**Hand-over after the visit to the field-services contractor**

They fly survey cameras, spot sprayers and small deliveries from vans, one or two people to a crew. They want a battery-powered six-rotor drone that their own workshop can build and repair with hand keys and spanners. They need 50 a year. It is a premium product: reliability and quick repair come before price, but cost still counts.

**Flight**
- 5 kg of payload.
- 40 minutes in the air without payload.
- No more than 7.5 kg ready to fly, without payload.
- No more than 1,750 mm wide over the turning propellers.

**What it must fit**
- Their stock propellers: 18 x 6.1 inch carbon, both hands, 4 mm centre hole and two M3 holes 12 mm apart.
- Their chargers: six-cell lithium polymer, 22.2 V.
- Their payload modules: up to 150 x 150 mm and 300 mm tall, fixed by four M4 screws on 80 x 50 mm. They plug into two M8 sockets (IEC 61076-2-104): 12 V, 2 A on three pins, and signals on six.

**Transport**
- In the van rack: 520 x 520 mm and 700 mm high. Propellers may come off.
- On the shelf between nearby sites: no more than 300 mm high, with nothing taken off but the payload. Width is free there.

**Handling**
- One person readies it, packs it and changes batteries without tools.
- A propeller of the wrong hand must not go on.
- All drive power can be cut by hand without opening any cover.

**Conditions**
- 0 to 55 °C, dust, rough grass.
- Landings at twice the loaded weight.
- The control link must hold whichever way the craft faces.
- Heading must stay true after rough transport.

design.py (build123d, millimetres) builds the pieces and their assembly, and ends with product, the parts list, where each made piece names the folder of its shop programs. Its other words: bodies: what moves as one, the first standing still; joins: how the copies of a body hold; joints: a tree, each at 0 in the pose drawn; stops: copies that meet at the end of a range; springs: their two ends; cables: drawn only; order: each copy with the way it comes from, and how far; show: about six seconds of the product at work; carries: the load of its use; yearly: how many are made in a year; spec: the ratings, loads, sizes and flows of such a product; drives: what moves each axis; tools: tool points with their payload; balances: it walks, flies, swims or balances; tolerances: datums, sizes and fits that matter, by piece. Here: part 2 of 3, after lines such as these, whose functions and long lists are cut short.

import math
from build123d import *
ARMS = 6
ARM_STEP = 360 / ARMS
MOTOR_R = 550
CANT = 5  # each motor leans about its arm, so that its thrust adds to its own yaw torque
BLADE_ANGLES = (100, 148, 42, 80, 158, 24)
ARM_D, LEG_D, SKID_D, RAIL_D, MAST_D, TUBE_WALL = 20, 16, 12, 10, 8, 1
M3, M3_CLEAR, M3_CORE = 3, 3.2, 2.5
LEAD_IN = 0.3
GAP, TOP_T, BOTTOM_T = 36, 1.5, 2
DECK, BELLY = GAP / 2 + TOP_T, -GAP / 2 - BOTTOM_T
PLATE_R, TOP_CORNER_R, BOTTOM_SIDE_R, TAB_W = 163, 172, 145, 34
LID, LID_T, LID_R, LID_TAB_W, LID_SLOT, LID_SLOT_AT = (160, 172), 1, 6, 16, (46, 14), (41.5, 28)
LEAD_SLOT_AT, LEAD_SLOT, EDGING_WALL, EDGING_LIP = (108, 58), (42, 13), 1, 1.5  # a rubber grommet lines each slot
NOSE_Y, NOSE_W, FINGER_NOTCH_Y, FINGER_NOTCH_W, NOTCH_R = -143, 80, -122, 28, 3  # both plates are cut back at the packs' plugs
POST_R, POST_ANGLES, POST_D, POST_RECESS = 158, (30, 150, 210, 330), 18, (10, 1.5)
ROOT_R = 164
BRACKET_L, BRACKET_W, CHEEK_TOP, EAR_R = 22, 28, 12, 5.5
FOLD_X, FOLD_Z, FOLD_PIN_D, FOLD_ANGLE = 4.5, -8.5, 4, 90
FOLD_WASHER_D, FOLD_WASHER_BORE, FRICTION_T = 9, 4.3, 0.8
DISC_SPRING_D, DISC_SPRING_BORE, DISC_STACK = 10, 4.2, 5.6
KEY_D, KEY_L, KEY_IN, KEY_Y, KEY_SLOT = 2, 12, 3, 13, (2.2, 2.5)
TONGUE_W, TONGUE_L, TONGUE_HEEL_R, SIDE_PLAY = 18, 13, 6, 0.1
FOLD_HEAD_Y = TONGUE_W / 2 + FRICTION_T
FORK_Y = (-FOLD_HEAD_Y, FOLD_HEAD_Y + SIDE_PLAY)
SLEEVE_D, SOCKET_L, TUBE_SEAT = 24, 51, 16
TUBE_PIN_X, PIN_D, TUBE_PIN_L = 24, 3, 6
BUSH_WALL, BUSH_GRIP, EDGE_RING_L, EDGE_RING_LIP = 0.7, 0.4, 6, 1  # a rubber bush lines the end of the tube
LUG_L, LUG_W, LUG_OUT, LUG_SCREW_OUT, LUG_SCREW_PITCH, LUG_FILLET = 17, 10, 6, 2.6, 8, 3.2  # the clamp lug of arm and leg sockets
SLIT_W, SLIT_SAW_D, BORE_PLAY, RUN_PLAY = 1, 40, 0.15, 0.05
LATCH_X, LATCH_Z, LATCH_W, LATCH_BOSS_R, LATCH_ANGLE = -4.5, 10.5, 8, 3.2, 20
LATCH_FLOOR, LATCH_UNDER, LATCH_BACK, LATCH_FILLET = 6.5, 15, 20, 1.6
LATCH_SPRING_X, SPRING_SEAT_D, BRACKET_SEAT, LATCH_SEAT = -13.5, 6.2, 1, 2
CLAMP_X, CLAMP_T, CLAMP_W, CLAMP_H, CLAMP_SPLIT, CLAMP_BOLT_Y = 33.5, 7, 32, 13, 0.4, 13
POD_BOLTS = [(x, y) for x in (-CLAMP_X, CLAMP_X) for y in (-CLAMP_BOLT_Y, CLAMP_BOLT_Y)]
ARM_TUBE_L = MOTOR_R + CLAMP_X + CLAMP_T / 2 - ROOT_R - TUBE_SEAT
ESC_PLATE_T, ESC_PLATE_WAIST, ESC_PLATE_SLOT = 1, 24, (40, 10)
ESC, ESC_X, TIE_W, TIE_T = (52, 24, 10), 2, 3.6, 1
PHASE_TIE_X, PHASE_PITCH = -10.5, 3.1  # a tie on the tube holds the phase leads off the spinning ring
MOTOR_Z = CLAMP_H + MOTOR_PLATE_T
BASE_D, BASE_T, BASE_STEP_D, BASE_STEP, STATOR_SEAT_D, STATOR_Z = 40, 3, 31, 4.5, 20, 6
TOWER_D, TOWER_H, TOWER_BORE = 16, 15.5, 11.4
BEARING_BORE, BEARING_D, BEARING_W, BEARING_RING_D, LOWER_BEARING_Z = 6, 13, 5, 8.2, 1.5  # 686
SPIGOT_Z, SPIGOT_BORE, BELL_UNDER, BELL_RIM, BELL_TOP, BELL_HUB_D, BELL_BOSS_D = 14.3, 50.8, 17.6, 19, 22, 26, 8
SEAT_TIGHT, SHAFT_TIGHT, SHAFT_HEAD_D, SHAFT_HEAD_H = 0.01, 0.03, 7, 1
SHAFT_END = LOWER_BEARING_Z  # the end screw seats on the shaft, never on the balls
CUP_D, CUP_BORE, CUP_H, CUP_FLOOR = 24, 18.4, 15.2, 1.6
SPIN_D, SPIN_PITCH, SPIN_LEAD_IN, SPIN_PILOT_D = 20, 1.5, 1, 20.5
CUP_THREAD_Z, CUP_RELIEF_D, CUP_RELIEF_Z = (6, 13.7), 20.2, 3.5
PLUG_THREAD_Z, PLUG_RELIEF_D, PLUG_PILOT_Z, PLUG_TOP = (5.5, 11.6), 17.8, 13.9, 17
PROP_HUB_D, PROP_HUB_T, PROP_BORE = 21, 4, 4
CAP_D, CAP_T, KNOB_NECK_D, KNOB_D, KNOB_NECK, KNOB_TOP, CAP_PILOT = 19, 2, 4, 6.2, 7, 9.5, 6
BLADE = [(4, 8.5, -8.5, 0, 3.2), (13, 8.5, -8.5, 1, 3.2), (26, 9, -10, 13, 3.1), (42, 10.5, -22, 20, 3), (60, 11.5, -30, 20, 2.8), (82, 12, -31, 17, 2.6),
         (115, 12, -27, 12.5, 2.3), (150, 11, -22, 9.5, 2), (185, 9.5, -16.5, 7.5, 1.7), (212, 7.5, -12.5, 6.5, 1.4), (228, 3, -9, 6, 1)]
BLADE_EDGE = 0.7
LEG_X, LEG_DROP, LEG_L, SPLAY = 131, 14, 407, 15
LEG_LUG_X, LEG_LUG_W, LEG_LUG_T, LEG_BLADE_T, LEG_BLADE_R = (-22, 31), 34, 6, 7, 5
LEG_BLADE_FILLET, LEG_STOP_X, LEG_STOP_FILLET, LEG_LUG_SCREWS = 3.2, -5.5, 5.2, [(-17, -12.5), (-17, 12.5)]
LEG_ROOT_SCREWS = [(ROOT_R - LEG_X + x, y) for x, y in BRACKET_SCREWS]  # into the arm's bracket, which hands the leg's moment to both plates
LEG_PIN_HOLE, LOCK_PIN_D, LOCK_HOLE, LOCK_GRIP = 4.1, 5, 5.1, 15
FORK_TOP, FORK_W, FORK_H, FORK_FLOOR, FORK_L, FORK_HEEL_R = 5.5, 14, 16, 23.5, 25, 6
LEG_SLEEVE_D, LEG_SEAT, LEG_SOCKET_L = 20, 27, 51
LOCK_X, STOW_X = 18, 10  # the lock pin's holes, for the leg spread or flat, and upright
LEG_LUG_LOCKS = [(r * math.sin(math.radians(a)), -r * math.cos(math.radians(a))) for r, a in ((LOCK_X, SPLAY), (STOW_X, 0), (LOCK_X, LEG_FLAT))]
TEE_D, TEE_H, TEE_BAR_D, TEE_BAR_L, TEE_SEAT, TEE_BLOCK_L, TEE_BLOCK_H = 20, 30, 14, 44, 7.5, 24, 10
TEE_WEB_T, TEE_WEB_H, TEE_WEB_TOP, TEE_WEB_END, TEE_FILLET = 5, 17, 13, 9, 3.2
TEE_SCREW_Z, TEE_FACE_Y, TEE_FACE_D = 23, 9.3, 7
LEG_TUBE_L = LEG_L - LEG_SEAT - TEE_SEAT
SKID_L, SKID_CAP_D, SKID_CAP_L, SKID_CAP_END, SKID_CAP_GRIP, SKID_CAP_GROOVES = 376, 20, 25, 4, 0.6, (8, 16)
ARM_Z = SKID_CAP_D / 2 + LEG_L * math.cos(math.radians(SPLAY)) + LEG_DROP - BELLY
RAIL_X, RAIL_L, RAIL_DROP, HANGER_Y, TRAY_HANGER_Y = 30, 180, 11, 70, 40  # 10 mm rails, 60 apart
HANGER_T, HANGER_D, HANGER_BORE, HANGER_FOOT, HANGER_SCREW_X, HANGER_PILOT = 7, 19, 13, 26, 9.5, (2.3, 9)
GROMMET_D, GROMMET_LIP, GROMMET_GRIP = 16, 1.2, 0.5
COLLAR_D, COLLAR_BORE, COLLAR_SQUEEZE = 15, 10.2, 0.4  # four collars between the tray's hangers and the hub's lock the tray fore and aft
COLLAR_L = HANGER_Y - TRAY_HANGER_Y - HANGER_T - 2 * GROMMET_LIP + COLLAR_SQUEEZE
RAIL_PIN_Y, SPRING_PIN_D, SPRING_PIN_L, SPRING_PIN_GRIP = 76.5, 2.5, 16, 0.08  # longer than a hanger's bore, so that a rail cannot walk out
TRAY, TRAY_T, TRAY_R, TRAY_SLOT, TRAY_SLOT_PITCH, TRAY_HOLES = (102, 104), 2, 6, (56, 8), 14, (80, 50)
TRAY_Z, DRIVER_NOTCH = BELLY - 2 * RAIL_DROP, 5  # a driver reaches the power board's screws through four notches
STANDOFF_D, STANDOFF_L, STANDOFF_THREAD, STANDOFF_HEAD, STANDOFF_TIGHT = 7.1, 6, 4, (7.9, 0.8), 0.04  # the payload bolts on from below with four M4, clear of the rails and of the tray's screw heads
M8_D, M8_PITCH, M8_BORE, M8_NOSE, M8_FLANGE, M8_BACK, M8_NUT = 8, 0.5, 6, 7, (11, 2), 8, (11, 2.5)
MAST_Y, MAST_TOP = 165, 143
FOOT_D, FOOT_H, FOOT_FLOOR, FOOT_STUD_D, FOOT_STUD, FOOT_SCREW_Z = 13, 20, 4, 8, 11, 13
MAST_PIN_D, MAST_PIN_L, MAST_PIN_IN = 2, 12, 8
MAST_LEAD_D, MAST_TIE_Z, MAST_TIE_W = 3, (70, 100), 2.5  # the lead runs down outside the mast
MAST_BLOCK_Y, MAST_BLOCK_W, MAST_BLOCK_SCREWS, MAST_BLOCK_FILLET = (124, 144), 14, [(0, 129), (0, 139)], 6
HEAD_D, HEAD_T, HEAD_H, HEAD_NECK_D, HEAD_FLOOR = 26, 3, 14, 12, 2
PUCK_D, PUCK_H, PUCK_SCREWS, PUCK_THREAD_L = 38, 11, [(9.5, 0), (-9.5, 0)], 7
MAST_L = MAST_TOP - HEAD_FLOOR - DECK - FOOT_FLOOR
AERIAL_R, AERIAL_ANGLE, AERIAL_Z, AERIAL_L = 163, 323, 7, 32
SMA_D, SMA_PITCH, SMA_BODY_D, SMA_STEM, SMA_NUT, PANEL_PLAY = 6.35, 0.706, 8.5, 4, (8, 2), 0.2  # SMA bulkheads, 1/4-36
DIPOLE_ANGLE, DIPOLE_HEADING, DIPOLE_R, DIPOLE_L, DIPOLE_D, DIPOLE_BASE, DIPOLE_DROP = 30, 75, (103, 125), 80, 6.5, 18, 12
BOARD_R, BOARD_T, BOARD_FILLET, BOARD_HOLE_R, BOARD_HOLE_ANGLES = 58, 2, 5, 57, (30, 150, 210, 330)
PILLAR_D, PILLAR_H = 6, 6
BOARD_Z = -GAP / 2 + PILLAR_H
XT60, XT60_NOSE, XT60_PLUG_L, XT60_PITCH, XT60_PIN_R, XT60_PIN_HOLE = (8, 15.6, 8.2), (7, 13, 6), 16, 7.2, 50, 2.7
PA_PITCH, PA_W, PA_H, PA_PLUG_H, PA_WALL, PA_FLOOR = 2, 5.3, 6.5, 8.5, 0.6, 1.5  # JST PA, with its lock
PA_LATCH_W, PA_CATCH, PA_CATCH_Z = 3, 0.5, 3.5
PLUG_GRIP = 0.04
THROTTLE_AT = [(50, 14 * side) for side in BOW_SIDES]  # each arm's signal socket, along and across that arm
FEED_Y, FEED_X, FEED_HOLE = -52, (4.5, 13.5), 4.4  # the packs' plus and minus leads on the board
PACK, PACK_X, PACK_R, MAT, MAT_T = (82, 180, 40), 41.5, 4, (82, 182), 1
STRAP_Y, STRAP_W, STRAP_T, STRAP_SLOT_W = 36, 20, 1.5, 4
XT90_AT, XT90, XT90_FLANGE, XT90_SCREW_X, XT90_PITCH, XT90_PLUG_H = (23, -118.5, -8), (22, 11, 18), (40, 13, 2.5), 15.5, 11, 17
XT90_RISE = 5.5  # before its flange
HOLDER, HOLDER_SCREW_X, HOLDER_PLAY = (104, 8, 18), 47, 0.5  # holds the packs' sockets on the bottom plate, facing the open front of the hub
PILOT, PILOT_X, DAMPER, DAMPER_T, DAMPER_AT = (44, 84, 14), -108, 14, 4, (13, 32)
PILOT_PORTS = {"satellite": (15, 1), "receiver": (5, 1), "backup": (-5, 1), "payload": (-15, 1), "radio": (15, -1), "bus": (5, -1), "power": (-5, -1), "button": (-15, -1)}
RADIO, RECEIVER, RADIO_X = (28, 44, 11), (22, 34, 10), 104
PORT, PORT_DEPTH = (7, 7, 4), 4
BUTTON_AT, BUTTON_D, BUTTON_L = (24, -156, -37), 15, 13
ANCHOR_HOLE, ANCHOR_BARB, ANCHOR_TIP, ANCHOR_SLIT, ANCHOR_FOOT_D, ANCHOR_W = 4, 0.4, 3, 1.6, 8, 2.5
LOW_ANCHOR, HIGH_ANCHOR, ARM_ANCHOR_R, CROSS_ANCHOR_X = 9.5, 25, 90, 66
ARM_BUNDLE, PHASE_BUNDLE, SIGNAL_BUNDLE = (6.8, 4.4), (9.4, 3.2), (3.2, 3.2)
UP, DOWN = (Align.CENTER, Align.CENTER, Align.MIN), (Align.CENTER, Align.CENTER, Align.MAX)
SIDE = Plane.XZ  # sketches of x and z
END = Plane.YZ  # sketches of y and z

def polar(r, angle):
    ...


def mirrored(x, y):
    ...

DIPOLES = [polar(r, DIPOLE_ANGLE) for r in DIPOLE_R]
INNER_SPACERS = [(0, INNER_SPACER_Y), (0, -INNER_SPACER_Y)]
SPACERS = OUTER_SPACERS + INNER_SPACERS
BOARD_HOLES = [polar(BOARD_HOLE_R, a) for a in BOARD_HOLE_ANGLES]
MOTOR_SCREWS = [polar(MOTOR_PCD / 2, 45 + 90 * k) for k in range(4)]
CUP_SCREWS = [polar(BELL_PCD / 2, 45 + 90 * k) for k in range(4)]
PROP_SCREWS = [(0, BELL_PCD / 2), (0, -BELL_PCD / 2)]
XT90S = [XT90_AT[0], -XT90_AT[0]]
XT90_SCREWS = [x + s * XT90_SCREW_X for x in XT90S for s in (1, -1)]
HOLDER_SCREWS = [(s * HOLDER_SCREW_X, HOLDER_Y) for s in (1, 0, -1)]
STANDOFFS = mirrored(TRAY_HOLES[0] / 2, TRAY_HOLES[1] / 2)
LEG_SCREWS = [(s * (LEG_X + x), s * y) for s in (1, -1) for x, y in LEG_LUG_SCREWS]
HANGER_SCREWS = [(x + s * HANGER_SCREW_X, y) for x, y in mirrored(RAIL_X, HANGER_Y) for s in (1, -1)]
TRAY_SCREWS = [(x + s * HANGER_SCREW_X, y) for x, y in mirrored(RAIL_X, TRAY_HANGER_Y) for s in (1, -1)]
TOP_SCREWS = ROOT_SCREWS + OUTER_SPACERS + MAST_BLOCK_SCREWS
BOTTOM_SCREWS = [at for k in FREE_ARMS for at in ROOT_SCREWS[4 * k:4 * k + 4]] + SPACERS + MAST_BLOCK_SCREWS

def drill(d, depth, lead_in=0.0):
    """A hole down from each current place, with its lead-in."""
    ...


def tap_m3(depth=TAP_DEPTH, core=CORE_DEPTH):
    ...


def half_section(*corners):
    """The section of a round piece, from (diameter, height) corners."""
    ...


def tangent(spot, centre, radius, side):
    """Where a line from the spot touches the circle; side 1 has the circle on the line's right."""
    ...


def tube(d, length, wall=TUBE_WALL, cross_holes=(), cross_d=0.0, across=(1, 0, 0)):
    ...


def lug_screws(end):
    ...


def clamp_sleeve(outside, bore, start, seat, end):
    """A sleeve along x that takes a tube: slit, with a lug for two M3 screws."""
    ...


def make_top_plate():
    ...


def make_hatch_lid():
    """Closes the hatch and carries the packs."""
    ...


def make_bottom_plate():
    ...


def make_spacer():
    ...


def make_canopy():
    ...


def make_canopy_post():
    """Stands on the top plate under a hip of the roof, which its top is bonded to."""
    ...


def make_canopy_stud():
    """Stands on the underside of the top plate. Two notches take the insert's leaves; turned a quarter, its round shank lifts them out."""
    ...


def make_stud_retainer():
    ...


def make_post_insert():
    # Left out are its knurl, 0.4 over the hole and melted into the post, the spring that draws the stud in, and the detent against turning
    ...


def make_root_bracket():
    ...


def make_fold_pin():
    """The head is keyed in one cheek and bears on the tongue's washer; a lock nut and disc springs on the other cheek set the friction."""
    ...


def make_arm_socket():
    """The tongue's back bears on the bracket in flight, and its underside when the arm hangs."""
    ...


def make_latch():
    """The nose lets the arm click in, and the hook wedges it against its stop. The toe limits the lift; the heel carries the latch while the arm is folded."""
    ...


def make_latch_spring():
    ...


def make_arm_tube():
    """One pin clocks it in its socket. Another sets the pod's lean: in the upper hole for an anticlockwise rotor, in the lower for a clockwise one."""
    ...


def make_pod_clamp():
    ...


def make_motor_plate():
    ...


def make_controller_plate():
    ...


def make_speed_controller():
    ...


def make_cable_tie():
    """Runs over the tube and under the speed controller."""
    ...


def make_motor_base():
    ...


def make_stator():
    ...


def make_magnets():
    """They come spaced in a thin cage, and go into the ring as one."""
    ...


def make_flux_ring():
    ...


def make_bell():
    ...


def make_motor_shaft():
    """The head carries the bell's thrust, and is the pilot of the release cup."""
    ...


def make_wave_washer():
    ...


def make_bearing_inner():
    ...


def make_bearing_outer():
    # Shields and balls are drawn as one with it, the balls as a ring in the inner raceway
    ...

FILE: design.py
# ================================================================ quick release and propeller
def release_cup():
    """Both hands are alike but for the thread."""
    (low, high), c = CUP_THREAD_Z, LEAD_IN
    with BuildPart() as cup:
        revolve(half_section((SHAFT_HEAD_D, 0), (CUP_D - 2 * c, 0), (CUP_D, c), (CUP_D, CUP_H - c), (CUP_D - 2 * c, CUP_H), (SPIN_PILOT_D + 2 * c, CUP_H), (SPIN_PILOT_D, CUP_H - c),
                             (SPIN_PILOT_D, high), (SPIN_D, high), (SPIN_D, low), (CUP_RELIEF_D, low), (CUP_RELIEF_D, CUP_RELIEF_Z), (CUP_BORE, CUP_RELIEF_Z),
                             (CUP_BORE, CUP_FLOOR), (SHAFT_HEAD_D, CUP_FLOOR)))
        with Locations(*CUP_SCREWS):
            Hole(M3_CLEAR / 2)
    return cup.part


def make_release_cup_cw():
    return release_cup()


def make_release_cup_ccw():
    return release_cup()


def release_plug():
    """Its pilot centres it in the cup, and its flange seats on the cup's rim."""
    (low, high), pilot, c = PLUG_THREAD_Z, SPIN_PILOT_D - RUN_PLAY, LEAD_IN
    with BuildPart() as plug:
        revolve(half_section((0, low), (SPIN_D - 2 * SPIN_LEAD_IN, low), (SPIN_D, low + SPIN_LEAD_IN), (SPIN_D, high), (PLUG_RELIEF_D, high), (PLUG_RELIEF_D, PLUG_PILOT_Z),
                             (pilot, PLUG_PILOT_Z), (pilot, CUP_H), (CUP_D, CUP_H), (CUP_D, PLUG_TOP - c), (CUP_D - 2 * c, PLUG_TOP), (0, PLUG_TOP)))
        with Locations((0, 0, PLUG_TOP)):
            drill(PROP_BORE, CAP_PILOT - PROP_HUB_T + 0.5, LEAD_IN)
            with Locations(*PROP_SCREWS):
                tap_m3()
    return plug.part


def make_release_plug_cw():
    return release_plug()


def make_release_plug_ccw():
    return release_plug()


def make_propeller_cap():
    """Its pilot centres the propeller, and its knob spins it on."""
    pilot, c = PROP_BORE - RUN_PLAY, LEAD_IN
    with BuildPart() as cap:
        revolve(half_section((0, -CAP_PILOT), (pilot - 2 * c, -CAP_PILOT), (pilot, c - CAP_PILOT), (pilot, 0), (CAP_D, 0), (CAP_D, CAP_T - c), (CAP_D - 2 * c, CAP_T),
                             (KNOB_NECK_D, CAP_T), (KNOB_NECK_D, KNOB_NECK), (KNOB_D, KNOB_NECK), (KNOB_D, KNOB_TOP - 2 * c), (KNOB_D - 4 * c, KNOB_TOP), (0, KNOB_TOP)))
        with Locations(*PROP_SCREWS):
            Hole(M3_CLEAR / 2)
    return cap.part


def blade_section(hand, r, lead, trail, pitch, thick):
    """A cambered section across y at radius r."""
    at = lambda chord, rise: Vector(-hand * chord, r, rise).rotate(Axis.Y, hand * pitch)
    crest, e = lead - (lead - trail) / 3, BLADE_EDGE / 2
    return Face(Wire([Edge.make_bezier(at(trail, e), at(crest, 1.15 * thick - e), at(lead, e)), Edge.make_line(at(lead, e), at(lead, -e)),
                      Edge.make_bezier(at(lead, -e), at(crest, e - 0.85 * thick), at(trail, -e)), Edge.make_line(at(trail, -e), at(trail, e))]))


def propeller(hand):
    with BuildPart() as prop:
        Cylinder(PROP_HUB_D / 2, PROP_HUB_T)
        blade = loft([blade_section(hand, *row) for row in BLADE], mode=Mode.PRIVATE)
        with PolarLocations(0, 2):
            add(blade)
        Hole(PROP_BORE / 2)
        with Locations(*PROP_SCREWS):
            Hole(M3_CLEAR / 2)
    return prop.part


def make_propeller_cw():
    return propeller(-1)


def make_propeller_ccw():
    return propeller(1)


# ================================================================ legs
def make_leg_lug():
    """The step under its foot stops the leg upright, and the foot stops it folded flat. The lock pin has a hole for each, and one for flight; the blade is the foot's rib."""
    foot, rim = LEG_DROP - LEG_LUG_T, LOCK_X + LEG_BLADE_R
    sole = [(LEG_LUG_X[0], FORK_TOP), (LEG_STOP_X, FORK_TOP), (LEG_STOP_X + foot - FORK_TOP, foot), (LEG_LUG_X[1], foot), (LEG_LUG_X[1], LEG_DROP), (LEG_LUG_X[0], LEG_DROP)]
    flank, low, root = tangent(sole[0], LEG_LUG_LOCKS[0], LEG_BLADE_R, -1), polar(rim, SPLAY - 90), (math.sqrt(rim ** 2 - foot ** 2), foot)
    with BuildPart() as lug:
        with BuildSketch(SIDE) as side:
            Polygon(*sole, align=None)
            fillet(side.vertices().sort_by_distance((*sole[2], 0))[0], LEG_STOP_FILLET)
        extrude(amount=LEG_LUG_W / 2, both=True)
        with BuildSketch(SIDE) as blade:
            with BuildLine():
                Polyline(root, *sole[3:], sole[0], flank)
                RadiusArc(flank, low, -LEG_BLADE_R)
                RadiusArc(low, root, -rim)
            make_face()
            fillet(blade.vertices().sort_by_distance((*root, 0))[0], LEG_BLADE_FILLET)
        extrude(amount=LEG_BLADE_T / 2, both=True)
        for (x, z), d in (((0, 0), LEG_PIN_HOLE), *[(lock, LOCK_HOLE) for lock in LEG_LUG_LOCKS]):
            with Locations(Plane((x, LEG_BLADE_T / 2, z), z_dir=(0, 1, 0))):
                drill(d, LEG_BLADE_T, LEAD_IN)
        with Locations(*[(x, y, LEG_DROP) for x, y in LEG_ROOT_SCREWS]):
            drill(M3_CLEAR, LEG_LUG_T)
        with Locations(*[(x, y, LEG_DROP) for x, y in LEG_LUG_SCREWS]):
            drill(M3, LEG_DROP)
    return lug.part


def make_leg_socket():
    with BuildPart() as socket:
        with Locations((-FORK_TOP, 0, 0)):
            Box(FORK_TOP + FORK_L, FORK_W, FORK_H, align=(Align.MIN, Align.CENTER, Align.CENTER))
        fillet(socket.edges().filter_by(Axis.Y).group_by(Axis.X)[0].sort_by(Axis.Z)[-1], FORK_HEEL_R)
        with Locations((FORK_FLOOR, 0, 0)):
            Box(FORK_TOP + FORK_L, LEG_BLADE_T + SIDE_PLAY, FORK_H, align=(Align.MAX, Align.CENTER, Align.CENTER), mode=Mode.SUBTRACT)
        clamp_sleeve(LEG_SLEEVE_D, LEG_D, FORK_L, LEG_SEAT, LEG_SOCKET_L)
        for x, d in ((0, LEG_PIN_HOLE), (LOCK_X, LOCK_HOLE), (STOW_X, LOCK_HOLE)):
            with Locations(Plane((x, FORK_W / 2, 0), z_dir=(0, 1, 0))):
                drill(d, FORK_W, LEAD_IN)
    return socket.part


def make_leg_tube():
    return tube(LEG_D, LEG_TUBE_L, TUBE_WALL, [TEE_SCREW_Z - TEE_SEAT], M3_CLEAR, (0, 1, 0))


def make_skid_tube():
    return tube(SKID_D, SKID_L, TUBE_WALL, [SKID_L / 2], SPRING_PIN_D)


def make_tee():
    """Both tubes are bonded in with epoxy; a bolt through the leg and a pin through the skid keep them from turning or sliding."""
    def web_roots(sketch, radius):
        return sketch.vertices().filter_by(lambda v: abs(abs(v.X) - TEE_WEB_T / 2) < 0.01 and abs(math.hypot(v.X, v.Y) - radius) < 0.01)

    x, z = tangent((TEE_D / 2, TEE_BLOCK_H), (0, 0), TEE_BAR_D / 2, 1)
    with BuildPart() as tee:
        with BuildSketch(SIDE):
            Circle(TEE_BAR_D / 2)
            Polygon((x, z), (TEE_D / 2, TEE_BLOCK_H), (-TEE_D / 2, TEE_BLOCK_H), (-x, z), align=None)
        extrude(amount=TEE_BLOCK_L / 2, both=True)
        with BuildSketch(SIDE) as bar:
            Circle(TEE_BAR_D / 2)
            Rectangle(TEE_WEB_T, TEE_WEB_H, align=(Align.CENTER, Align.MIN))
            fillet(web_roots(bar, TEE_BAR_D / 2), TEE_FILLET)
        extrude(amount=TEE_BAR_L / 2, both=True)
        with BuildSketch(Plane.XY.offset(TEE_BLOCK_H)) as collar:
            Circle(TEE_D / 2)
            Rectangle(TEE_WEB_T, TEE_BAR_L)
            fillet(web_roots(collar, TEE_D / 2), TEE_FILLET)
        extrude(amount=TEE_WEB_H - TEE_BLOCK_H)
        with Locations((0, 0, TEE_WEB_H)):
            Cylinder(TEE_D / 2, TEE_H - TEE_WEB_H, align=UP)
        with BuildSketch(END):
            Polygon((TEE_WEB_TOP, TEE_WEB_H), (TEE_BAR_L / 2, TEE_WEB_END), (TEE_BAR_L / 2, TEE_WEB_H), align=None)
            mirror(about=Plane.YZ)
        extrude(amount=TEE_D / 2, both=True, mode=Mode.SUBTRACT)
        with Locations((0, 0, TEE_H)):
            drill(LEG_D + BORE_PLAY, TEE_H - TEE_SEAT, 0.5)
        for s in (1, -1):
            with Locations(Plane((0, s * TEE_BAR_L / 2, 0), z_dir=(0, s, 0))):
                drill(SKID_D + BORE_PLAY, TEE_BAR_L / 2, 0.5)
            with Locations(Plane((0, s * TEE_D / 2, TEE_SCREW_Z), z_dir=(0, s, 0))):
                drill(TEE_FACE_D, TEE_D / 2 - TEE_FACE_Y)
                drill(M3_CLEAR, TEE_D / 2)
        with Locations(END.offset(TEE_D / 2)):
            drill(SPRING_PIN_D, TEE_D)
    return tee.part


def make_skid_cap():
    bore = SKID_D - SKID_CAP_GRIP
    grooves = [corner for z in SKID_CAP_GROOVES for corner in ((SKID_CAP_D, z - 1), (SKID_CAP_D - 1, z), (SKID_CAP_D, z + 1))]
    with BuildPart() as cap:
        revolve(half_section((0, SKID_CAP_L - SKID_CAP_END), (bore, SKID_CAP_L - SKID_CAP_END), (bore, 0.5), (bore + 1, 0), (SKID_CAP_D - 2, 0), (SKID_CAP_D, 1.5), *grooves,
                             (SKID_CAP_D, SKID_CAP_L), (0, SKID_CAP_L)))
        fillet(cap.edges().filter_by(GeomType.CIRCLE).sort_by(Axis.Z)[-1], 2.5)
    return cap.part


def make_lock_pin():
    # Its two balls stand out behind the fork until the button is pressed, and are left out
    with BuildPart() as pin:
        tip = -LOCK_GRIP - 5
        revolve(half_section((0, tip), (LOCK_PIN_D - 1, tip), (LOCK_PIN_D, tip + 0.5), (LOCK_PIN_D, 0), (8, 0), (8, 1), (6.5, 2), (6.5, 5), (9, 6), (9, 7), (4, 7), (4, 9), (0, 9)))
    return pin.part


# ================================================================ payload mount
def make_rail():
    return tube(RAIL_D, RAIL_L, TUBE_WALL, [RAIL_L / 2 + s * RAIL_PIN_Y for s in (1, -1)], SPRING_PIN_D)


def make_hanger():
    with BuildPart() as hanger:
        with BuildSketch(SIDE):
            Circle(HANGER_D / 2)
            Rectangle(HANGER_FOOT, RAIL_DROP, align=(Align.CENTER, Align.MIN))
            Circle(HANGER_BORE / 2, mode=Mode.SUBTRACT)
        extrude(amount=HANGER_T / 2, both=True)
        with Locations((HANGER_SCREW_X, 0, RAIL_DROP), (-HANGER_SCREW_X, 0, RAIL_DROP)):
            drill(*HANGER_PILOT)
    return hanger.part


def make_grommet():
    bore, groove, lip = RAIL_D - GROMMET_GRIP, HANGER_T / 2, HANGER_T / 2 + GROMMET_LIP
    with BuildPart() as ring:
        revolve(half_section((bore, -lip), (GROMMET_D, -lip), (GROMMET_D, -groove), (HANGER_BORE, -groove), (HANGER_BORE, groove), (GROMMET_D, groove), (GROMMET_D, lip), (bore, lip)))
    return ring.part


def make_rail_collar():
    return tube(COLLAR_D, COLLAR_L, (COLLAR_D - COLLAR_BORE) / 2)


def make_payload_tray():
    with BuildPart() as tray:
        with BuildSketch():
            RectangleRounded(*TRAY, TRAY_R)
            with GridLocations(0, TRAY_SLOT_PITCH, 1, 5):
                SlotOverall(*TRAY_SLOT, mode=Mode.SUBTRACT)
            with Locations(*STANDOFFS):
                Circle(STANDOFF_D / 2, mode=Mode.SUBTRACT)
            with Locations(*TRAY_SCREWS):
                Circle(M3_CLEAR / 2, mode=Mode.SUBTRACT)
            for x, y in BOARD_HOLES:
                SlotCenterPoint((math.copysign(TRAY[0] / 2, x), y), (x, y), DRIVER_NOTCH, mode=Mode.SUBTRACT)
        extrude(amount=TRAY_T)
    return tray.part


def make_payload_standoff():
    # Its head is clinched flush into the tray, and is drawn lying on it
    with BuildPart() as standoff:
        with BuildSketch():
            RegularPolygon(STANDOFF_HEAD[0] / 2, 6, major_radius=False)
        extrude(amount=STANDOFF_HEAD[1])
        Cylinder((STANDOFF_D + STANDOFF_TIGHT) / 2, STANDOFF_L, align=DOWN)
        Hole(STANDOFF_THREAD / 2)
    return standoff.part


# ================================================================ mast and antennas
def make_mast():
    return tube(MAST_D, MAST_L, TUBE_WALL, [MAST_PIN_IN, MAST_L - MAST_PIN_IN], MAST_PIN_D)


def make_mast_block():
    """Stands between the plates, and reaches out under the mast's foot."""
    (inner, outer), top, under = MAST_BLOCK_Y, GAP / 2, DECK - FOOT_STUD
    with BuildPart() as block:
        with BuildSketch(END) as side:
            Polygon((inner, -top), (outer, -top), (outer, under), (TOP_CORNER_R, under), (TOP_CORNER_R, top), (inner, top), align=None)
            fillet(side.vertices().sort_by_distance((outer, under, 0))[0], MAST_BLOCK_FILLET)
            with Locations(((inner + outer) / 2, 0)):
                Circle(MAST_BLOCK_FILLET, mode=Mode.SUBTRACT)
        extrude(amount=MAST_BLOCK_W / 2, both=True)
        with Locations((0, MAST_Y, top)):
            drill(FOOT_STUD_D, top - under, LEAD_IN)
        with Locations(Plane((0, TOP_CORNER_R, FOOT_SCREW_Z), z_dir=(0, 1, 0))):
            drill(M3_CLEAR, TOP_CORNER_R - MAST_Y)
        with Locations(*[Plane((x, y, s * top), z_dir=(0, 0, s)) for x, y in MAST_BLOCK_SCREWS for s in (1, -1)]):
            tap_m3()
    return block.part


def make_mast_foot():
    """Its stud stands in the block, where one cross screw clocks and holds it."""
    bore, stud, c = MAST_D + BORE_PLAY, FOOT_STUD_D - RUN_PLAY, LEAD_IN
    with BuildPart() as foot:
        revolve(half_section((0, -FOOT_STUD), (stud - 2 * c, -FOOT_STUD), (stud, c - FOOT_STUD), (stud, 0), (FOOT_D, 0), (FOOT_D, FOOT_H - c), (FOOT_D - 2 * c, FOOT_H),
                             (bore + 2 * c, FOOT_H), (bore, FOOT_H - c), (bore, FOOT_FLOOR), (0, FOOT_FLOOR)))
        with Locations(Plane((0, FOOT_STUD_D / 2, FOOT_SCREW_Z - DECK), z_dir=(0, 1, 0))):
            drill(M3, FOOT_STUD_D)
        with Locations(Plane((FOOT_D / 2, 0, FOOT_FLOOR + MAST_PIN_IN), z_dir=(1, 0, 0))):
            drill(MAST_PIN_D, FOOT_D)
    return foot.part


def make_mast_head():
    bore, c = MAST_D + BORE_PLAY, LEAD_IN
    with BuildPart() as head:
        revolve(half_section((0, 0), (HEAD_D, 0), (HEAD_D, -HEAD_T), (HEAD_NECK_D, -HEAD_T), (HEAD_NECK_D, -HEAD_H), (bore + 2 * c, -HEAD_H), (bore, c - HEAD_H),
                             (bore, -HEAD_FLOOR), (0, -HEAD_FLOOR)))
        with Locations(*PUCK_SCREWS):
            drill(M3_CLEAR, HEAD_T)
        with Locations(Plane((HEAD_NECK_D / 2, 0, -HEAD_FLOOR - MAST_PIN_IN), z_dir=(1, 0, 0))):
            drill(MAST_PIN_D, HEAD_NECK_D)
    return head.part


def make_mast_tie():
    """Round the mast and the lead in front of it."""
    with BuildSketch() as inside:
        Circle(MAST_D / 2)
        SlotCenterPoint((0, -MAST_D / 2), (0, -(MAST_D + MAST_LEAD_D) / 2), MAST_LEAD_D)
    with BuildPart() as tie:
        extrude(offset(inside.sketch, TIE_T, mode=Mode.PRIVATE), MAST_TIE_W, dir=(0, 0, 1))
        extrude(inside.sketch, MAST_TIE_W, dir=(0, 0, 1), mode=Mode.SUBTRACT)
    return tie.part


def make_satellite_receiver():
    with BuildPart() as puck:
        Cylinder(PUCK_D / 2, PUCK_H, align=UP)
        fillet(puck.edges().sort_by(Axis.Z)[-1], 5)
        chamfer(puck.edges().sort_by(Axis.Z)[0], 2)
        with Locations(*[Plane((x, y, 0), z_dir=(0, 0, -1)) for x, y in PUCK_SCREWS]):
            drill(M3, PUCK_THREAD_L)
    return puck.part


def make_radio_antenna():
    with BuildPart() as aerial:
        revolve(half_section((0, AERIAL_Z - 3), (SMA_BODY_D, AERIAL_Z - 3), (SMA_BODY_D, GAP / 2), (SMA_D, GAP / 2), (SMA_D, DECK + SMA_STEM), (0, DECK + SMA_STEM)))
        whip = revolve(half_section((0, 0), (5, 0), (5, AERIAL_L - 20), (12, AERIAL_L - 14), (11, AERIAL_L - 10), (5, AERIAL_L), (0, AERIAL_L)), mode=Mode.PRIVATE)
        with Locations(Plane((0, 0, AERIAL_Z), z_dir=(1, 0, 0))):
            add(whip)
    return aerial.part


def dipole(level):
    """A sleeve dipole on its bulkhead, which comes through the bottom plate from below."""
    stem, knee = BOTTOM_T + SMA_STEM, DIPOLE_DROP + SMA_BODY_D / 2 + 1
    with BuildPart() as aerial:
        revolve(half_section((0, stem), (SMA_D, stem), (SMA_D, 0), (SMA_BODY_D, 0), (SMA_BODY_D, -knee), (0, -knee)))
        whip = revolve(half_section((0, 0), (SMA_BODY_D - 1, 0), (SMA_BODY_D - 1, DIPOLE_BASE + 4), (DIPOLE_D, DIPOLE_BASE + 6), (DIPOLE_D, DIPOLE_L - 1), (DIPOLE_D - 2, DIPOLE_L),
                                    (0, DIPOLE_L)), mode=Mode.PRIVATE)
        with Locations(Plane((0, 0, -DIPOLE_DROP), z_dir=(1, 0, 0)) if level else Plane.YX):
            add(whip)
    return aerial.part


def make_upright_aerial():
    return dipole(False)


def make_level_aerial():
    return dipole(True)


# ================================================================ electrics
def make_power_board():
    with BuildPart() as board:
        with BuildSketch() as outline:
            RegularPolygon(BOARD_R, ARMS, major_radius=False, rotation=ARM_STEP / 2)
            fillet(outline.vertices(), BOARD_FILLET)
            with Locations(*BOARD_HOLES):
                Circle(M3_CLEAR / 2, mode=Mode.SUBTRACT)
            with Locations(*[(s * x, FEED_Y) for x in FEED_X for s in (1, -1)]):
                Circle(FEED_HOLE / 2, mode=Mode.SUBTRACT)
            with PolarLocations(XT60_PIN_R, ARMS), GridLocations(0, XT60_PITCH, 1, 2):
                Circle(XT60_PIN_HOLE / 2, mode=Mode.SUBTRACT)
        extrude(amount=BOARD_T)
    return board.part


def make_board_pillar():
    return tube(PILLAR_D, PILLAR_H, (PILLAR_D - M3_CLEAR) / 2)


def keyed(length, width, height):
    """An XT60's nose along x. The two cut corners that key it lie at -y, on its minus pole."""
    with BuildPart() as nose:
        Box(length, width, height, align=(Align.MIN, Align.CENTER, Align.CENTER))
        chamfer(nose.edges().filter_by(Axis.X).group_by(Axis.Y)[0], height / 4)
    return nose.part


def make_xt60_socket():
    nose = keyed(XT60_NOSE[0], *[size + PLUG_GRIP for size in XT60_NOSE[1:]])
    with BuildPart() as socket:
        Box(*XT60, align=(Align.MAX, Align.CENTER, Align.CENTER))
        add(nose)
    return socket.part


def make_xt60_plug():
    nose, shell = keyed(*XT60_NOSE), keyed(XT60_PLUG_L, *XT60[1:])
    with BuildPart() as plug:
        add(shell)
        add(nose, mode=Mode.SUBTRACT)
    return plug.part


def pa_socket(pins):
    """The ramp on its side is the catch of the plug's latch."""
    length, side = PA_PITCH * (pins + 1), PA_W / 2
    with BuildPart() as socket:
        Box(PA_W, length, PA_H, align=UP)
        with Locations((0, 0, PA_FLOOR)):
            Box(PA_W - 2 * PA_WALL, length - 2 * PA_WALL, PA_H, align=UP, mode=Mode.SUBTRACT)
        with BuildSketch(SIDE):
            Polygon((side, PA_CATCH_Z), (side + PA_CATCH, PA_CATCH_Z), (side + PA_CATCH, PA_CATCH_Z + 0.3), (side, PA_CATCH_Z + 1.5), align=None)
        extrude(amount=PA_LATCH_W / 2, both=True)
    return socket.part


def pa_plug(pins):
    length, side = PA_PITCH * (pins + 1), PA_W / 2
    hook, arm, tip = side + RUN_PLAY, side + PA_CATCH + RUN_PLAY, PA_CATCH_Z - 1.2
    with BuildPart() as plug:
        with Locations((0, 0, PA_FLOOR)):
            Box(PA_W - 2 * PA_WALL - SIDE_PLAY, length - 2 * PA_WALL - SIDE_PLAY, PA_H - PA_FLOOR, align=UP)
        with Locations((0, 0, PA_H)):
            Box(PA_W, length, PA_PLUG_H - PA_H, align=UP)
        with BuildSketch(SIDE):
            Polygon((side, PA_PLUG_H), (side, PA_PLUG_H - PA_WALL), (arm, PA_PLUG_H - PA_WALL), (arm, PA_CATCH_Z), (hook, PA_CATCH_Z), (hook, PA_CATCH_Z - 0.3), (arm, tip),
                    (arm + PA_WALL, tip), (arm + PA_WALL, PA_PLUG_H), align=None)
        extrude(amount=PA_LATCH_W / 2, both=True)
    return plug.part


def stand_off_tie(height, bundle, panel):
    """Stands on a panel, through which its split arrowhead clicks; drawn tight round leads that run along x."""
    peg, barb, middle = ANCHOR_HOLE - SIDE_PLAY, ANCHOR_HOLE + 2 * ANCHOR_BARB, height + TIE_T + bundle[1] / 2
    with BuildPart() as tie:
        revolve(half_section((0, -panel - ANCHOR_TIP), (peg - 1, -panel - ANCHOR_TIP), (barb, -panel - 0.3), (barb, -panel), (peg, -panel), (peg, 0), (ANCHOR_FOOT_D, 0),
                             (ANCHOR_FOOT_D, TIE_T), (ANCHOR_W + 1, 2 * TIE_T), (ANCHOR_W - 0.2, height + TIE_T / 2), (0, height + TIE_T / 2)))
        Box(ANCHOR_FOOT_D, ANCHOR_SLIT, panel + ANCHOR_TIP, align=DOWN, mode=Mode.SUBTRACT)
        with BuildSketch(END), Locations((0, middle)):
            RectangleRounded(*[size + 2 * TIE_T for size in bundle], 1.5 + TIE_T)
            RectangleRounded(*bundle, 1.5, mode=Mode.SUBTRACT)
        extrude(amount=ANCHOR_W / 2, both=True)
    return tie.part


def make_arm_lead_tie():
    return stand_off_tie(LOW_ANCHOR, ARM_BUNDLE, BOTTOM_T)


def make_signal_lead_tie():
    return stand_off_tie(HIGH_ANCHOR, SIGNAL_BUNDLE, BOTTOM_T)


def make_phase_lead_tie():
    return stand_off_tie(LOW_ANCHOR, PHASE_BUNDLE, TUBE_WALL + ANCHOR_BARB)

def make_slot_grommet():
    with BuildPart() as ring:
        for z, height, grow in ((-GROMMET_LIP, GROMMET_LIP, EDGING_LIP), (0, TOP_T, BUSH_GRIP / 2), (TOP_T, GROMMET_LIP, EDGING_LIP)):
            with BuildSketch(Plane.XY.offset(z)):
                SlotOverall(*[size + 2 * grow for size in LEAD_SLOT])
                SlotOverall(*[size - 2 * EDGING_WALL for size in LEAD_SLOT], mode=Mode.SUBTRACT)
            extrude(amount=height)
    return ring.part


def make_xt90_socket():
    with BuildPart() as socket:
        with BuildSketch(Plane.XY.offset(XT90_RISE)):
            RectangleRounded(*XT90[:2], 2)
        extrude(amount=-XT90[2])
        with BuildSketch():
            RectangleRounded(*XT90_FLANGE[:2], 4)
        extrude(amount=-XT90_FLANGE[2])
        with Locations((0, 0, XT90_RISE)):
            Box(XT90[0] - 3, XT90[1] - 3, 10, align=DOWN, mode=Mode.SUBTRACT)
        with GridLocations(2 * XT90_SCREW_X, 0, 2, 1):
            Hole(M3_CLEAR / 2)
    return socket.part


def make_socket_holder():
    with BuildPart() as holder:
        Box(*HOLDER, align=UP)
        fillet(holder.edges().filter_by(Axis.Y).group_by(Axis.Z)[-1], NOTCH_R)
        level = XT90_AT[2] + GAP / 2
        with Locations(*[(x, 0, level - (XT90[1] + HOLDER_PLAY) / 2) for x in XT90S]):
            Box(XT90[0] + HOLDER_PLAY, *HOLDER[1:], align=UP, mode=Mode.SUBTRACT)
        with Locations(*[Plane((x, HOLDER[1] / 2, level), z_dir=(0, 1, 0)) for x in XT90_SCREWS]):
            drill(M3_CLEAR + 0.2, HOLDER[1])
        with Locations(*[Plane((x, 0, 0), z_dir=(0, 0, -1)) for x, _ in HOLDER_SCREWS]):
            drill(*HANGER_PILOT)
    return holder.part


def make_xt90_plug():
    with BuildPart() as plug:
        with BuildSketch():
            RectangleRounded(*XT90[:2], 2)
        extrude(amount=XT90_PLUG_H)
        Box(XT90[0] - 3 + PLUG_GRIP, XT90[1] - 3 + PLUG_GRIP, 10, align=DOWN)
    return plug.part


def make_battery():
    with BuildPart() as pack:
        Box(*PACK, align=UP)
        fillet(pack.edges().filter_by(Axis.Y), PACK_R)
    return pack.part


def make_battery_mat():
    with BuildPart() as mat:
        with BuildSketch():
            RectangleRounded(*MAT, 1)
        extrude(amount=MAT_T)
    return mat.part


def make_battery_strap():
    """Round both packs and under the top plate."""
    width, height = 2 * PACK_X + PACK[0], TOP_T + LID_T + MAT_T + PACK[2]
    with BuildPart() as strap:
        for grow, mode in ((STRAP_T, Mode.ADD), (0, Mode.SUBTRACT)):
            with BuildSketch(SIDE) as loop:
                with Locations((0, height / 2)):
                    Rectangle(width + 2 * grow, height + 2 * grow)
                fillet(loop.vertices().group_by(Axis.Y)[-1], PACK_R + grow)
            extrude(amount=STRAP_W / 2, both=True, mode=mode)
    return strap.part


def make_damping_pad():
    with BuildPart() as pad:
        with BuildSketch():
            RectangleRounded(DAMPER, DAMPER, 2)
        extrude(amount=DAMPER_T)
    return pad.part


def cased(size, ports):
    """A cased board with sockets (x, which end) in its ends."""
    with BuildPart() as case:
        with BuildSketch():
            RectangleRounded(*size[:2], 2)
        extrude(amount=size[2])
        chamfer(case.edges().group_by(Axis.Z)[-1], 1)
        for x, end in ports:
            with Locations((x, end * size[1] / 2, size[2] / 2)):
                Box(PORT[0], 2 * PORT_DEPTH, PORT[2], mode=Mode.SUBTRACT)
    return case.part


def make_flight_controller():
    return cased(PILOT, PILOT_PORTS.values())


def make_telemetry_radio():
    return cased(RADIO, [(-5, -1)])


def make_control_receiver():
    return cased(RECEIVER, [(0, 1)])


def make_signal_plug():
    with BuildPart() as plug:
        Box(PORT[0] + PLUG_GRIP, PORT[1], PORT[2] + PLUG_GRIP)
    return plug.part


def m8_socket(pins):
    """Comes through the bottom plate from below; the plug's ring screws on its nose."""
    flats, flange = M8_FLANGE
    with BuildPart() as socket:
        with BuildSketch():
            RegularPolygon(flats / 2, 6, major_radius=False)
        extrude(amount=-flange)
        Cylinder(M8_D / 2, M8_BACK, align=UP)
        Cylinder(M8_D / 2, flange + M8_NOSE, align=DOWN)
        with Locations(Plane((0, 0, -flange - M8_NOSE), z_dir=(0, 0, -1))):
            drill(M8_BORE, 1)
            with PolarLocations(M8_BORE / 3, pins):
                drill(0.8, M8_NOSE)
    return socket.part


def make_payload_socket():
    return m8_socket(3)


def make_payload_port():
    return m8_socket(6)


def make_arming_button():
    with BuildPart() as button:
        Cylinder(BUTTON_D / 2, BUTTON_L)
        fillet(button.edges().filter_by(GeomType.CIRCLE), 2)
        with Locations((0, 0, BUTTON_L / 2)):
            Cylinder(4, 1.5, align=UP)
    return button.part


# ================================================================ standard parts
def screw(d, length, *head, key=0.0):
    """The shank, a head from (diameter, height) corners, and its hexagon socket."""
    top = head[-1][1]
    with BuildPart() as piece:
        revolve(half_section((0, -length), (0.77 * d, -length), (d, 0.12 * d - length), (d, 0), *head, (0, top)))
        if key:
            with BuildSketch(Plane.XY.offset(top)):
                RegularPolygon(key / 2, 6, major_radius=False)
            extrude(amount=-0.55 * top, mode=Mode.SUBTRACT)
    return piece.part


def cap_screw(d, length):
    head, key = {3: (5.5, 2.5), 4: (7, 3)}[d]
    return screw(d, length, (head, 0), (head, 0.9 * d), (0.9 * head, d), key=key)


def button_screw(length):
    return screw(M3, length, (5.7, 0), (5.7, 0.25), (5.2, 0.7), (4.1, 1.3), (2.8, 1.65), key=2)


def make_tapping_screw():
    with BuildPart() as piece:
        revolve(half_section((0, -9.5), (0.6, -9.5), (2.9, -7.2), (2.9, 0), (5.5, 0), (5.5, 1.4), (3.6, 2.4), (0, 2.4)))
    return piece.part


def spring_pin(d, length):
    return tube(d + SPRING_PIN_GRIP, length, d / 5)


def make_friction_washer():
    return tube(FOLD_WASHER_D, FRICTION_T, (FOLD_WASHER_D - FOLD_WASHER_BORE) / 2)


def make_disc_spring():
    return tube(DISC_SPRING_D, DISC_STACK, (DISC_SPRING_D - DISC_SPRING_BORE) / 2)


def grooved_pin(d, length):
    # Its three grooves are left out
    return dowel(d + PLUG_GRIP, length)


def panel_nut(d, flats, height):
    return nut(d, flats, height, height)


def make_edge_ring():
    """Its lip covers the sawn end of the arm tube, where the leads turn down."""
    bore, stem = ARM_D - 2 * TUBE_WALL - 2 * BUSH_WALL, ARM_D - 2 * TUBE_WALL + BUSH_GRIP
    with BuildPart() as ring:
        revolve(half_section((bore, -EDGE_RING_L), (stem, -EDGE_RING_L), (stem, 0), (ARM_D, 0), (ARM_D, EDGE_RING_LIP), (bore, EDGE_RING_LIP)))
    return ring.part


def nut(d, flats, hexagon, height):
    with BuildPart() as piece:
        with BuildSketch():
            RegularPolygon(flats / 2, 6, major_radius=False)
        extrude(amount=hexagon)
        Cylinder(0.47 * flats, height, align=UP)
        Hole(d / 2)
    return piece.part


def dowel(d, length):
    with BuildPart() as pin:
        Cylinder(d / 2, length, align=UP)
        chamfer(pin.edges().filter_by(GeomType.CIRCLE), d / 10)
    return pin.part


# ================================================================ places
EVERY_ARM, CW, CCW = range(ARMS), range(0, ARMS, 2), range(1, ARMS, 2)
HUB = Pos(0, 0, ARM_Z)
FLIP, TO_X, TO_Y, FROM_Y = Rot(180, 0, 0), Rot(0, 90, 0), Rot(-90, 0, 0), Rot(90, 0, 0)  # z to -z, to +x, to +y, to -y
SPOKE = [HUB * Rot(0, 0, ARM_STEP * k) for k in EVERY_ARM]
ROOT = [place * Pos(ROOT_R, 0, 0) for place in SPOKE]
POD = [place * Pos(MOTOR_R, 0, 0) * Rot(CANT if k in CCW else -CANT, 0, 0) for k, place in enumerate(SPOKE)]
MOTOR = [place * Pos(0, 0, MOTOR_Z) for place in POD]
ROTOR_TURN = [BLADE_ANGLES[k] - ARM_STEP * k - 90 for k in EVERY_ARM]
ROTOR = [place * Rot(0, 0, turn) for place, turn in zip(MOTOR, ROTOR_TURN)]
CUP = [place * Pos(0, 0, BELL_TOP) for place in ROTOR]
PROP_CAP = [place * Pos(0, 0, PLUG_TOP + PROP_HUB_T) for place in CUP]
LEG_LUG = [HUB * Rot(0, 0, turn) * Pos(LEG_X, 0, BELLY - LEG_DROP) for turn in (0, 180)]
LEG = [place * Rot(0, 90 - SPLAY, 0) for place in LEG_LUG]
TEE = [place * Pos(LEG_L, 0, 0) * Rot(0, -90, 0) for place in LEG]
SKID = [Pos(place.position) for place in TEE]
HANGERS = [HUB * Pos(x, y, BELLY - RAIL_DROP) for x, y in mirrored(RAIL_X, HANGER_Y)] + [HUB * Pos(x, y, BELLY - RAIL_DROP) * FLIP for x, y in mirrored(RAIL_X, TRAY_HANGER_Y)]
BOARD_TOP = BOARD_Z + BOARD_T
XT60_AT = Pos(BOARD_R, 0, BOARD_TOP + XT60[2] / 2)
PAIRS = [place * Pos(*at, BOARD_TOP) for place, at in zip(SPOKE, THROTTLE_AT)]
PACK_SOCKETS = [HUB * Pos(x, *XT90_AT[1:]) * FROM_Y for x in XT90S]
FOLD = [place * Pos(FOLD_X, 0, FOLD_Z) for place in ROOT]
POST = [HUB * Rot(0, 0, a) * Pos(POST_R, 0, DECK) for a in POST_ANGLES]
DIPOLE = [HUB * Pos(x, y, BELLY) * Rot(0, 0, DIPOLE_HEADING) for x, y in DIPOLES]
PORT_Y, PILOT_Z = PILOT[1] / 2, DECK + DAMPER_T
PORTS = {name: (PILOT_X + x, end, PILOT_Z + PILOT[2] / 2) for name, (x, end) in PILOT_PORTS.items()}
PORTS.update({"at radio": (RADIO_X - 5, -1, DECK + RADIO[2] / 2), "at receiver": (RADIO_X, 1, DECK + RECEIVER[2] / 2)})
BEARING_ZS = (LOWER_BEARING_Z, TOWER_H - BEARING_W)
CAP_Y = SKID_L / 2 - SKID_CAP_L + SKID_CAP_END

if __name__ == "__main__":
    m3x6, m3x8, m3x10, m3x12, m3x14, m3x16, m3x25 = (button_screw(length) for length in (6, 8, 10, 12, 14, 16, 25))
    clamp_screw, pod_bolt, leg_bolt = cap_screw(3, 10), cap_screw(3, 35), cap_screw(4, 20)
    edge_ring, rail_pin, mast_pin, mast_tie = make_edge_ring(), spring_pin(SPRING_PIN_D, SPRING_PIN_L), grooved_pin(MAST_PIN_D, MAST_PIN_L), make_mast_tie()
    m3_nut, m4_nut, sma_nut, m8_nut, tapping_screw = nut(3, 5.5, 2.4, 4), nut(4, 7, 3.2, 5), panel_nut(SMA_D, *SMA_NUT), panel_nut(M8_D, *M8_NUT), make_tapping_screw()
    stud, retainer, fold_key, collar, slot_grommet = make_canopy_stud(), make_stud_retainer(), spring_pin(KEY_D, KEY_L), make_rail_collar(), make_slot_grommet()
    arm_lead_tie, signal_lead_tie, phase_lead_tie = make_arm_lead_tie(), make_signal_lead_tie(), make_phase_lead_tie()
    fold_pin, latch_pin, tube_pin, friction_washer, disc_spring = make_fold_pin(), dowel(PIN_D, BRACKET_W), dowel(PIN_D, TUBE_PIN_L), make_friction_washer(), make_disc_spring()
    washer, insert, wave_washer, standoff = tube(7, 0.5, 1.9), make_post_insert(), make_wave_washer(), make_payload_standoff()
    spacer, post, bracket, arm_socket, latch, latch_spring = make_spacer(), make_canopy_post(), make_root_bracket(), make_arm_socket(), make_latch(), make_latch_spring()
    arm_tube, clamp, motor_plate, controller_plate = make_arm_tube(), make_pod_clamp(), make_motor_plate(), make_controller_plate()
    controller, tie, base, stator, magnets, ring, bell = make_speed_controller(), make_cable_tie(), make_motor_base(), make_stator(), make_magnets(), make_flux_ring(), make_bell()
    shaft, inner_ring, outer_ring, cup_cw, cup_ccw = make_motor_shaft(), make_bearing_inner(), make_bearing_outer(), make_release_cup_cw(), make_release_cup_ccw()
    plug_cw, plug_ccw, cap, prop_cw, prop_ccw = make_release_plug_cw(), make_release_plug_ccw(), make_propeller_cap(), make_propeller_cw(), make_propeller_ccw()
    leg_lug, leg_socket, leg_tube, tee, skid, skid_cap, lock_pin = make_leg_lug(), make_leg_socket(), make_leg_tube(), make_tee(), make_skid_tube(), make_skid_cap(), make_lock_pin()
    rail, hanger, rail_grommet, pillar, xt60_socket, xt60_plug = make_rail(), make_hanger(), make_grommet(), make_board_pillar(), make_xt60_socket(), make_xt60_plug()
    pair_socket, pair_plug, xt90_socket, xt90_plug = pa_socket(2), pa_plug(2), make_xt90_socket(), make_xt90_plug()
    battery, mat, strap, pad, signal_plug = make_battery(), make_battery_mat(), make_battery_strap(), make_damping_pad(), make_signal_plug()
    assembly = Compound(children=[
        HUB * Pos(0, 0, BELLY) * make_bottom_plate(),  # Bottom plate-1
        HUB * Pos(0, 0, GAP / 2) * make_top_plate(),  # Top plate-1
        *[HUB * Pos(x, y, -GAP / 2) * spacer for x, y in SPACERS],  # Spacer
        *[HUB * Pos(x, y, DECK) * m3x8 for x, y in TOP_SCREWS],  # Top screw
        *[HUB * Pos(x, y, BELLY) * FLIP * m3x8 for x, y in BOTTOM_SCREWS],  # Bottom screw
        HUB * Pos(0, 0, DECK) * make_hatch_lid(),  # Hatch lid-1
        *[HUB * Pos(x, y, DECK + LID_T) * m3x8 for x, y in INNER_SPACERS],  # Lid screw
        HUB * make_canopy(),  # Canopy-1
        *[place * post for place in POST],  # Canopy post
        *[place * Pos(0, 0, POST_RECESS[1]) * insert for place in POST],  # Post insert
        *[place * Pos(0, 0, -TOP_T) * stud for place in POST],  # Canopy stud
        *[place * retainer for place in POST],  # Stud retainer
        *[place * bracket for place in ROOT],  # Root bracket
        *[place * Pos(0, FOLD_HEAD_Y, 0) * TO_Y * fold_pin for place in FOLD],  # Fold pin
        *[place * Pos(KEY_IN - KEY_L, KEY_Y, 0) * TO_X * fold_key for place in FOLD],  # Fold key
        *[place * Pos(0, y, 0) * TO_Y * friction_washer for place in FOLD for y in (FORK_Y[0], TONGUE_W / 2)],  # Friction washer
        *[place * Pos(0, -BRACKET_W / 2, 0) * FROM_Y * disc_spring for place in FOLD],  # Disc spring
        *[place * Pos(0, -BRACKET_W / 2 - DISC_STACK, 0) * FROM_Y * m4_nut for place in FOLD],  # Fold nut
        *[place * Pos(LATCH_X, -BRACKET_W / 2, LATCH_Z) * TO_Y * latch_pin for place in ROOT],  # Latch pin
        *[place * latch for place in ROOT],  # Latch
        *[place * Pos(LATCH_SPRING_X, 0, LATCH_FLOOR - BRACKET_SEAT) * latch_spring for place in ROOT],  # Latch spring
        *[place * arm_socket for place in ROOT],  # Arm socket
        *[place * Pos(x, LUG_W / 2, -SLEEVE_D / 2 - LUG_SCREW_OUT) * TO_Y * clamp_screw for place in ROOT for x in lug_screws(SOCKET_L)],  # Arm clamp screw
        *[place * Pos(TUBE_PIN_X, SLEEVE_D / 2, 0) * FROM_Y * tube_pin for place in ROOT],  # Tube pin
        *[place * Pos(TUBE_SEAT, 0, 0) * arm_tube for place in ROOT],  # Arm tube
        *[place * Pos(TUBE_SEAT + ARM_TUBE_L, 0, 0) * TO_X * edge_ring for place in ROOT],  # Edge ring
        *[place * Pos(x, 0, 0) * Rot(turn, 0, 0) * clamp for place in POD for turn in (0, 180) for x in (-CLAMP_X, CLAMP_X)],  # Pod clamp
        *[place * Rot(0 if k in CCW else 180, 0, 0) * Pos(-CLAMP_X, 0, CLAMP_H - TUBE_PIN_L) * tube_pin for k, place in enumerate(POD)],  # Pod pin
        *[place * Pos(0, 0, CLAMP_H) * motor_plate for place in POD],  # Motor plate
        *[place * Pos(0, 0, -CLAMP_H - ESC_PLATE_T) * controller_plate for place in POD],  # Controller plate
        *[place * Pos(x, y, 0) * pod_bolt for place in MOTOR for x, y in POD_BOLTS],  # Pod bolt
        *[place * Pos(x, y, -CLAMP_H - ESC_PLATE_T) * FLIP * Rot(0, 0, 90) * m3_nut for place in POD for x, y in POD_BOLTS],  # Pod nut
        *[place * Pos(ESC_X, 0, -CLAMP_H - ESC_PLATE_T) * controller for place in POD],  # Speed controller
        *[place * tie for place in POD],  # Cable tie
        *[place * Pos(MOTOR_R + PHASE_TIE_X, ARM_D / 2, 0) * TO_Y * Rot(0, 0, 90) * phase_lead_tie for place in SPOKE],  # Phase lead tie
        *[place * base for place in MOTOR],  # Motor base
        *[place * Pos(x, y, CLAMP_H) * FLIP * m3x6 for place in POD for x, y in MOTOR_SCREWS],  # Motor screw
        *[place * Pos(0, 0, STATOR_Z) * stator for place in MOTOR],  # Stator
        *[place * Pos(0, 0, z) * outer_ring for place in MOTOR for z in BEARING_ZS],  # Bearing outer ring
        *[place * Pos(0, 0, z) * inner_ring for place in MOTOR for z in BEARING_ZS],  # Bearing inner ring
        *[place * shaft for place in ROTOR],  # Motor shaft
        *[place * Pos(0, 0, TOWER_H) * wave_washer for place in ROTOR],  # Wave washer
        *[place * Pos(0, 0, SHAFT_END) * FLIP * washer for place in ROTOR],  # Shaft washer
        *[place * Pos(0, 0, SHAFT_END - 0.5) * FLIP * m3x6 for place in ROTOR],  # Shaft screw
        *[place * bell for place in ROTOR],  # Bell
        *[place * ring for place in ROTOR],  # Flux ring
        *[place * Pos(0, 0, STATOR_Z) * magnets for place in ROTOR],  # Magnets
        *[CUP[k] * cup_cw for k in CW],  # Release cup CW
        *[CUP[k] * cup_ccw for k in CCW],  # Release cup CCW
        *[place * Pos(x, y, CUP_FLOOR) * m3x6 for place in CUP for x, y in CUP_SCREWS],  # Cup screw
        *[CUP[k] * plug_cw for k in CW],  # Release plug CW
        *[CUP[k] * plug_ccw for k in CCW],  # Release plug CCW
        *[PROP_CAP[k] * Pos(0, 0, -PROP_HUB_T / 2) * prop_cw for k in CW],  # Propeller CW
        *[PROP_CAP[k] * Pos(0, 0, -PROP_HUB_T / 2) * prop_ccw for k in CCW],  # Propeller CCW
        *[PROP_CAP[k] * cap for k in CW],  # Propeller cap CW
        *[PROP_CAP[k] * cap for k in CCW],  # Propeller cap CCW
        *[place * Pos(x, y, CAP_T) * m3x12 for place in PROP_CAP for x, y in PROP_SCREWS],  # Propeller screw
        *[place * leg_lug for place in LEG_LUG],  # Leg lug
        *[HUB * Pos(x, y, -GAP / 2) * m3x8 for x, y in LEG_SCREWS],  # Lug screw
        *[place * Pos(x, y, LEG_DROP - LEG_LUG_T) * FLIP * m3x14 for place in LEG_LUG for x, y in LEG_ROOT_SCREWS],  # Leg root screw
        *[place * leg_socket for place in LEG],  # Leg socket
        *[place * Pos(0, FORK_W / 2, 0) * TO_Y * leg_bolt for place in LEG],  # Leg bolt
        *[place * Pos(0, -FORK_W / 2, 0) * FROM_Y * m4_nut for place in LEG],  # Leg nut
        *[place * Pos(LOCK_X, FORK_W / 2, 0) * TO_Y * lock_pin for place in LEG],  # Lock pin
        *[place * Pos(x, LUG_W / 2, -LEG_SLEEVE_D / 2 - LUG_SCREW_OUT) * TO_Y * clamp_screw for place in LEG for x in lug_screws(LEG_SOCKET_L)],  # Leg clamp screw
        *[place * Pos(0, 0, TEE_SEAT) * leg_tube for place in TEE],  # Leg tube
        *[place * tee for place in TEE],  # Tee
        *[place * Pos(0, -TEE_FACE_Y, TEE_SCREW_Z) * FROM_Y * m3x25 for place in TEE],  # Tee screw
        *[place * Pos(0, TEE_FACE_Y, TEE_SCREW_Z) * TO_Y * m3_nut for place in TEE],  # Tee nut
        *[place * Pos(-SPRING_PIN_L / 2, 0, 0) * TO_X * rail_pin for place in TEE],  # Skid pin
        *[place * Pos(0, -SKID_L / 2, 0) * TO_Y * skid for place in TEE],  # Skid tube
        *[place * Pos(0, -CAP_Y, 0) * FROM_Y * skid_cap for place in SKID],  # Front skid cap
        *[place * Pos(0, CAP_Y, 0) * TO_Y * skid_cap for place in SKID],  # Rear skid cap
        *[place * hanger for place in HANGERS],  # Hanger
        *[place * TO_Y * rail_grommet for place in HANGERS],  # Grommet
        *[HUB * Pos(x, y, -GAP / 2) * tapping_screw for x, y in HANGER_SCREWS],  # Hanger screw
        *[HUB * Pos(x, y, TRAY_Z - TRAY_T) * FLIP * tapping_screw for x, y in TRAY_SCREWS],  # Tray screw
        *[HUB * Pos(x, -RAIL_L / 2, BELLY - RAIL_DROP) * TO_Y * rail for x in (RAIL_X, -RAIL_X)],  # Rail
        *[HUB * Pos(x - SPRING_PIN_L / 2, y, BELLY - RAIL_DROP) * TO_X * rail_pin for x, y in mirrored(RAIL_X, RAIL_PIN_Y)],  # Rail pin
        *[HUB * Pos(x, y - COLLAR_L / 2, BELLY - RAIL_DROP) * TO_Y * collar for x, y in mirrored(RAIL_X, (HANGER_Y + TRAY_HANGER_Y) / 2)],  # Rail collar
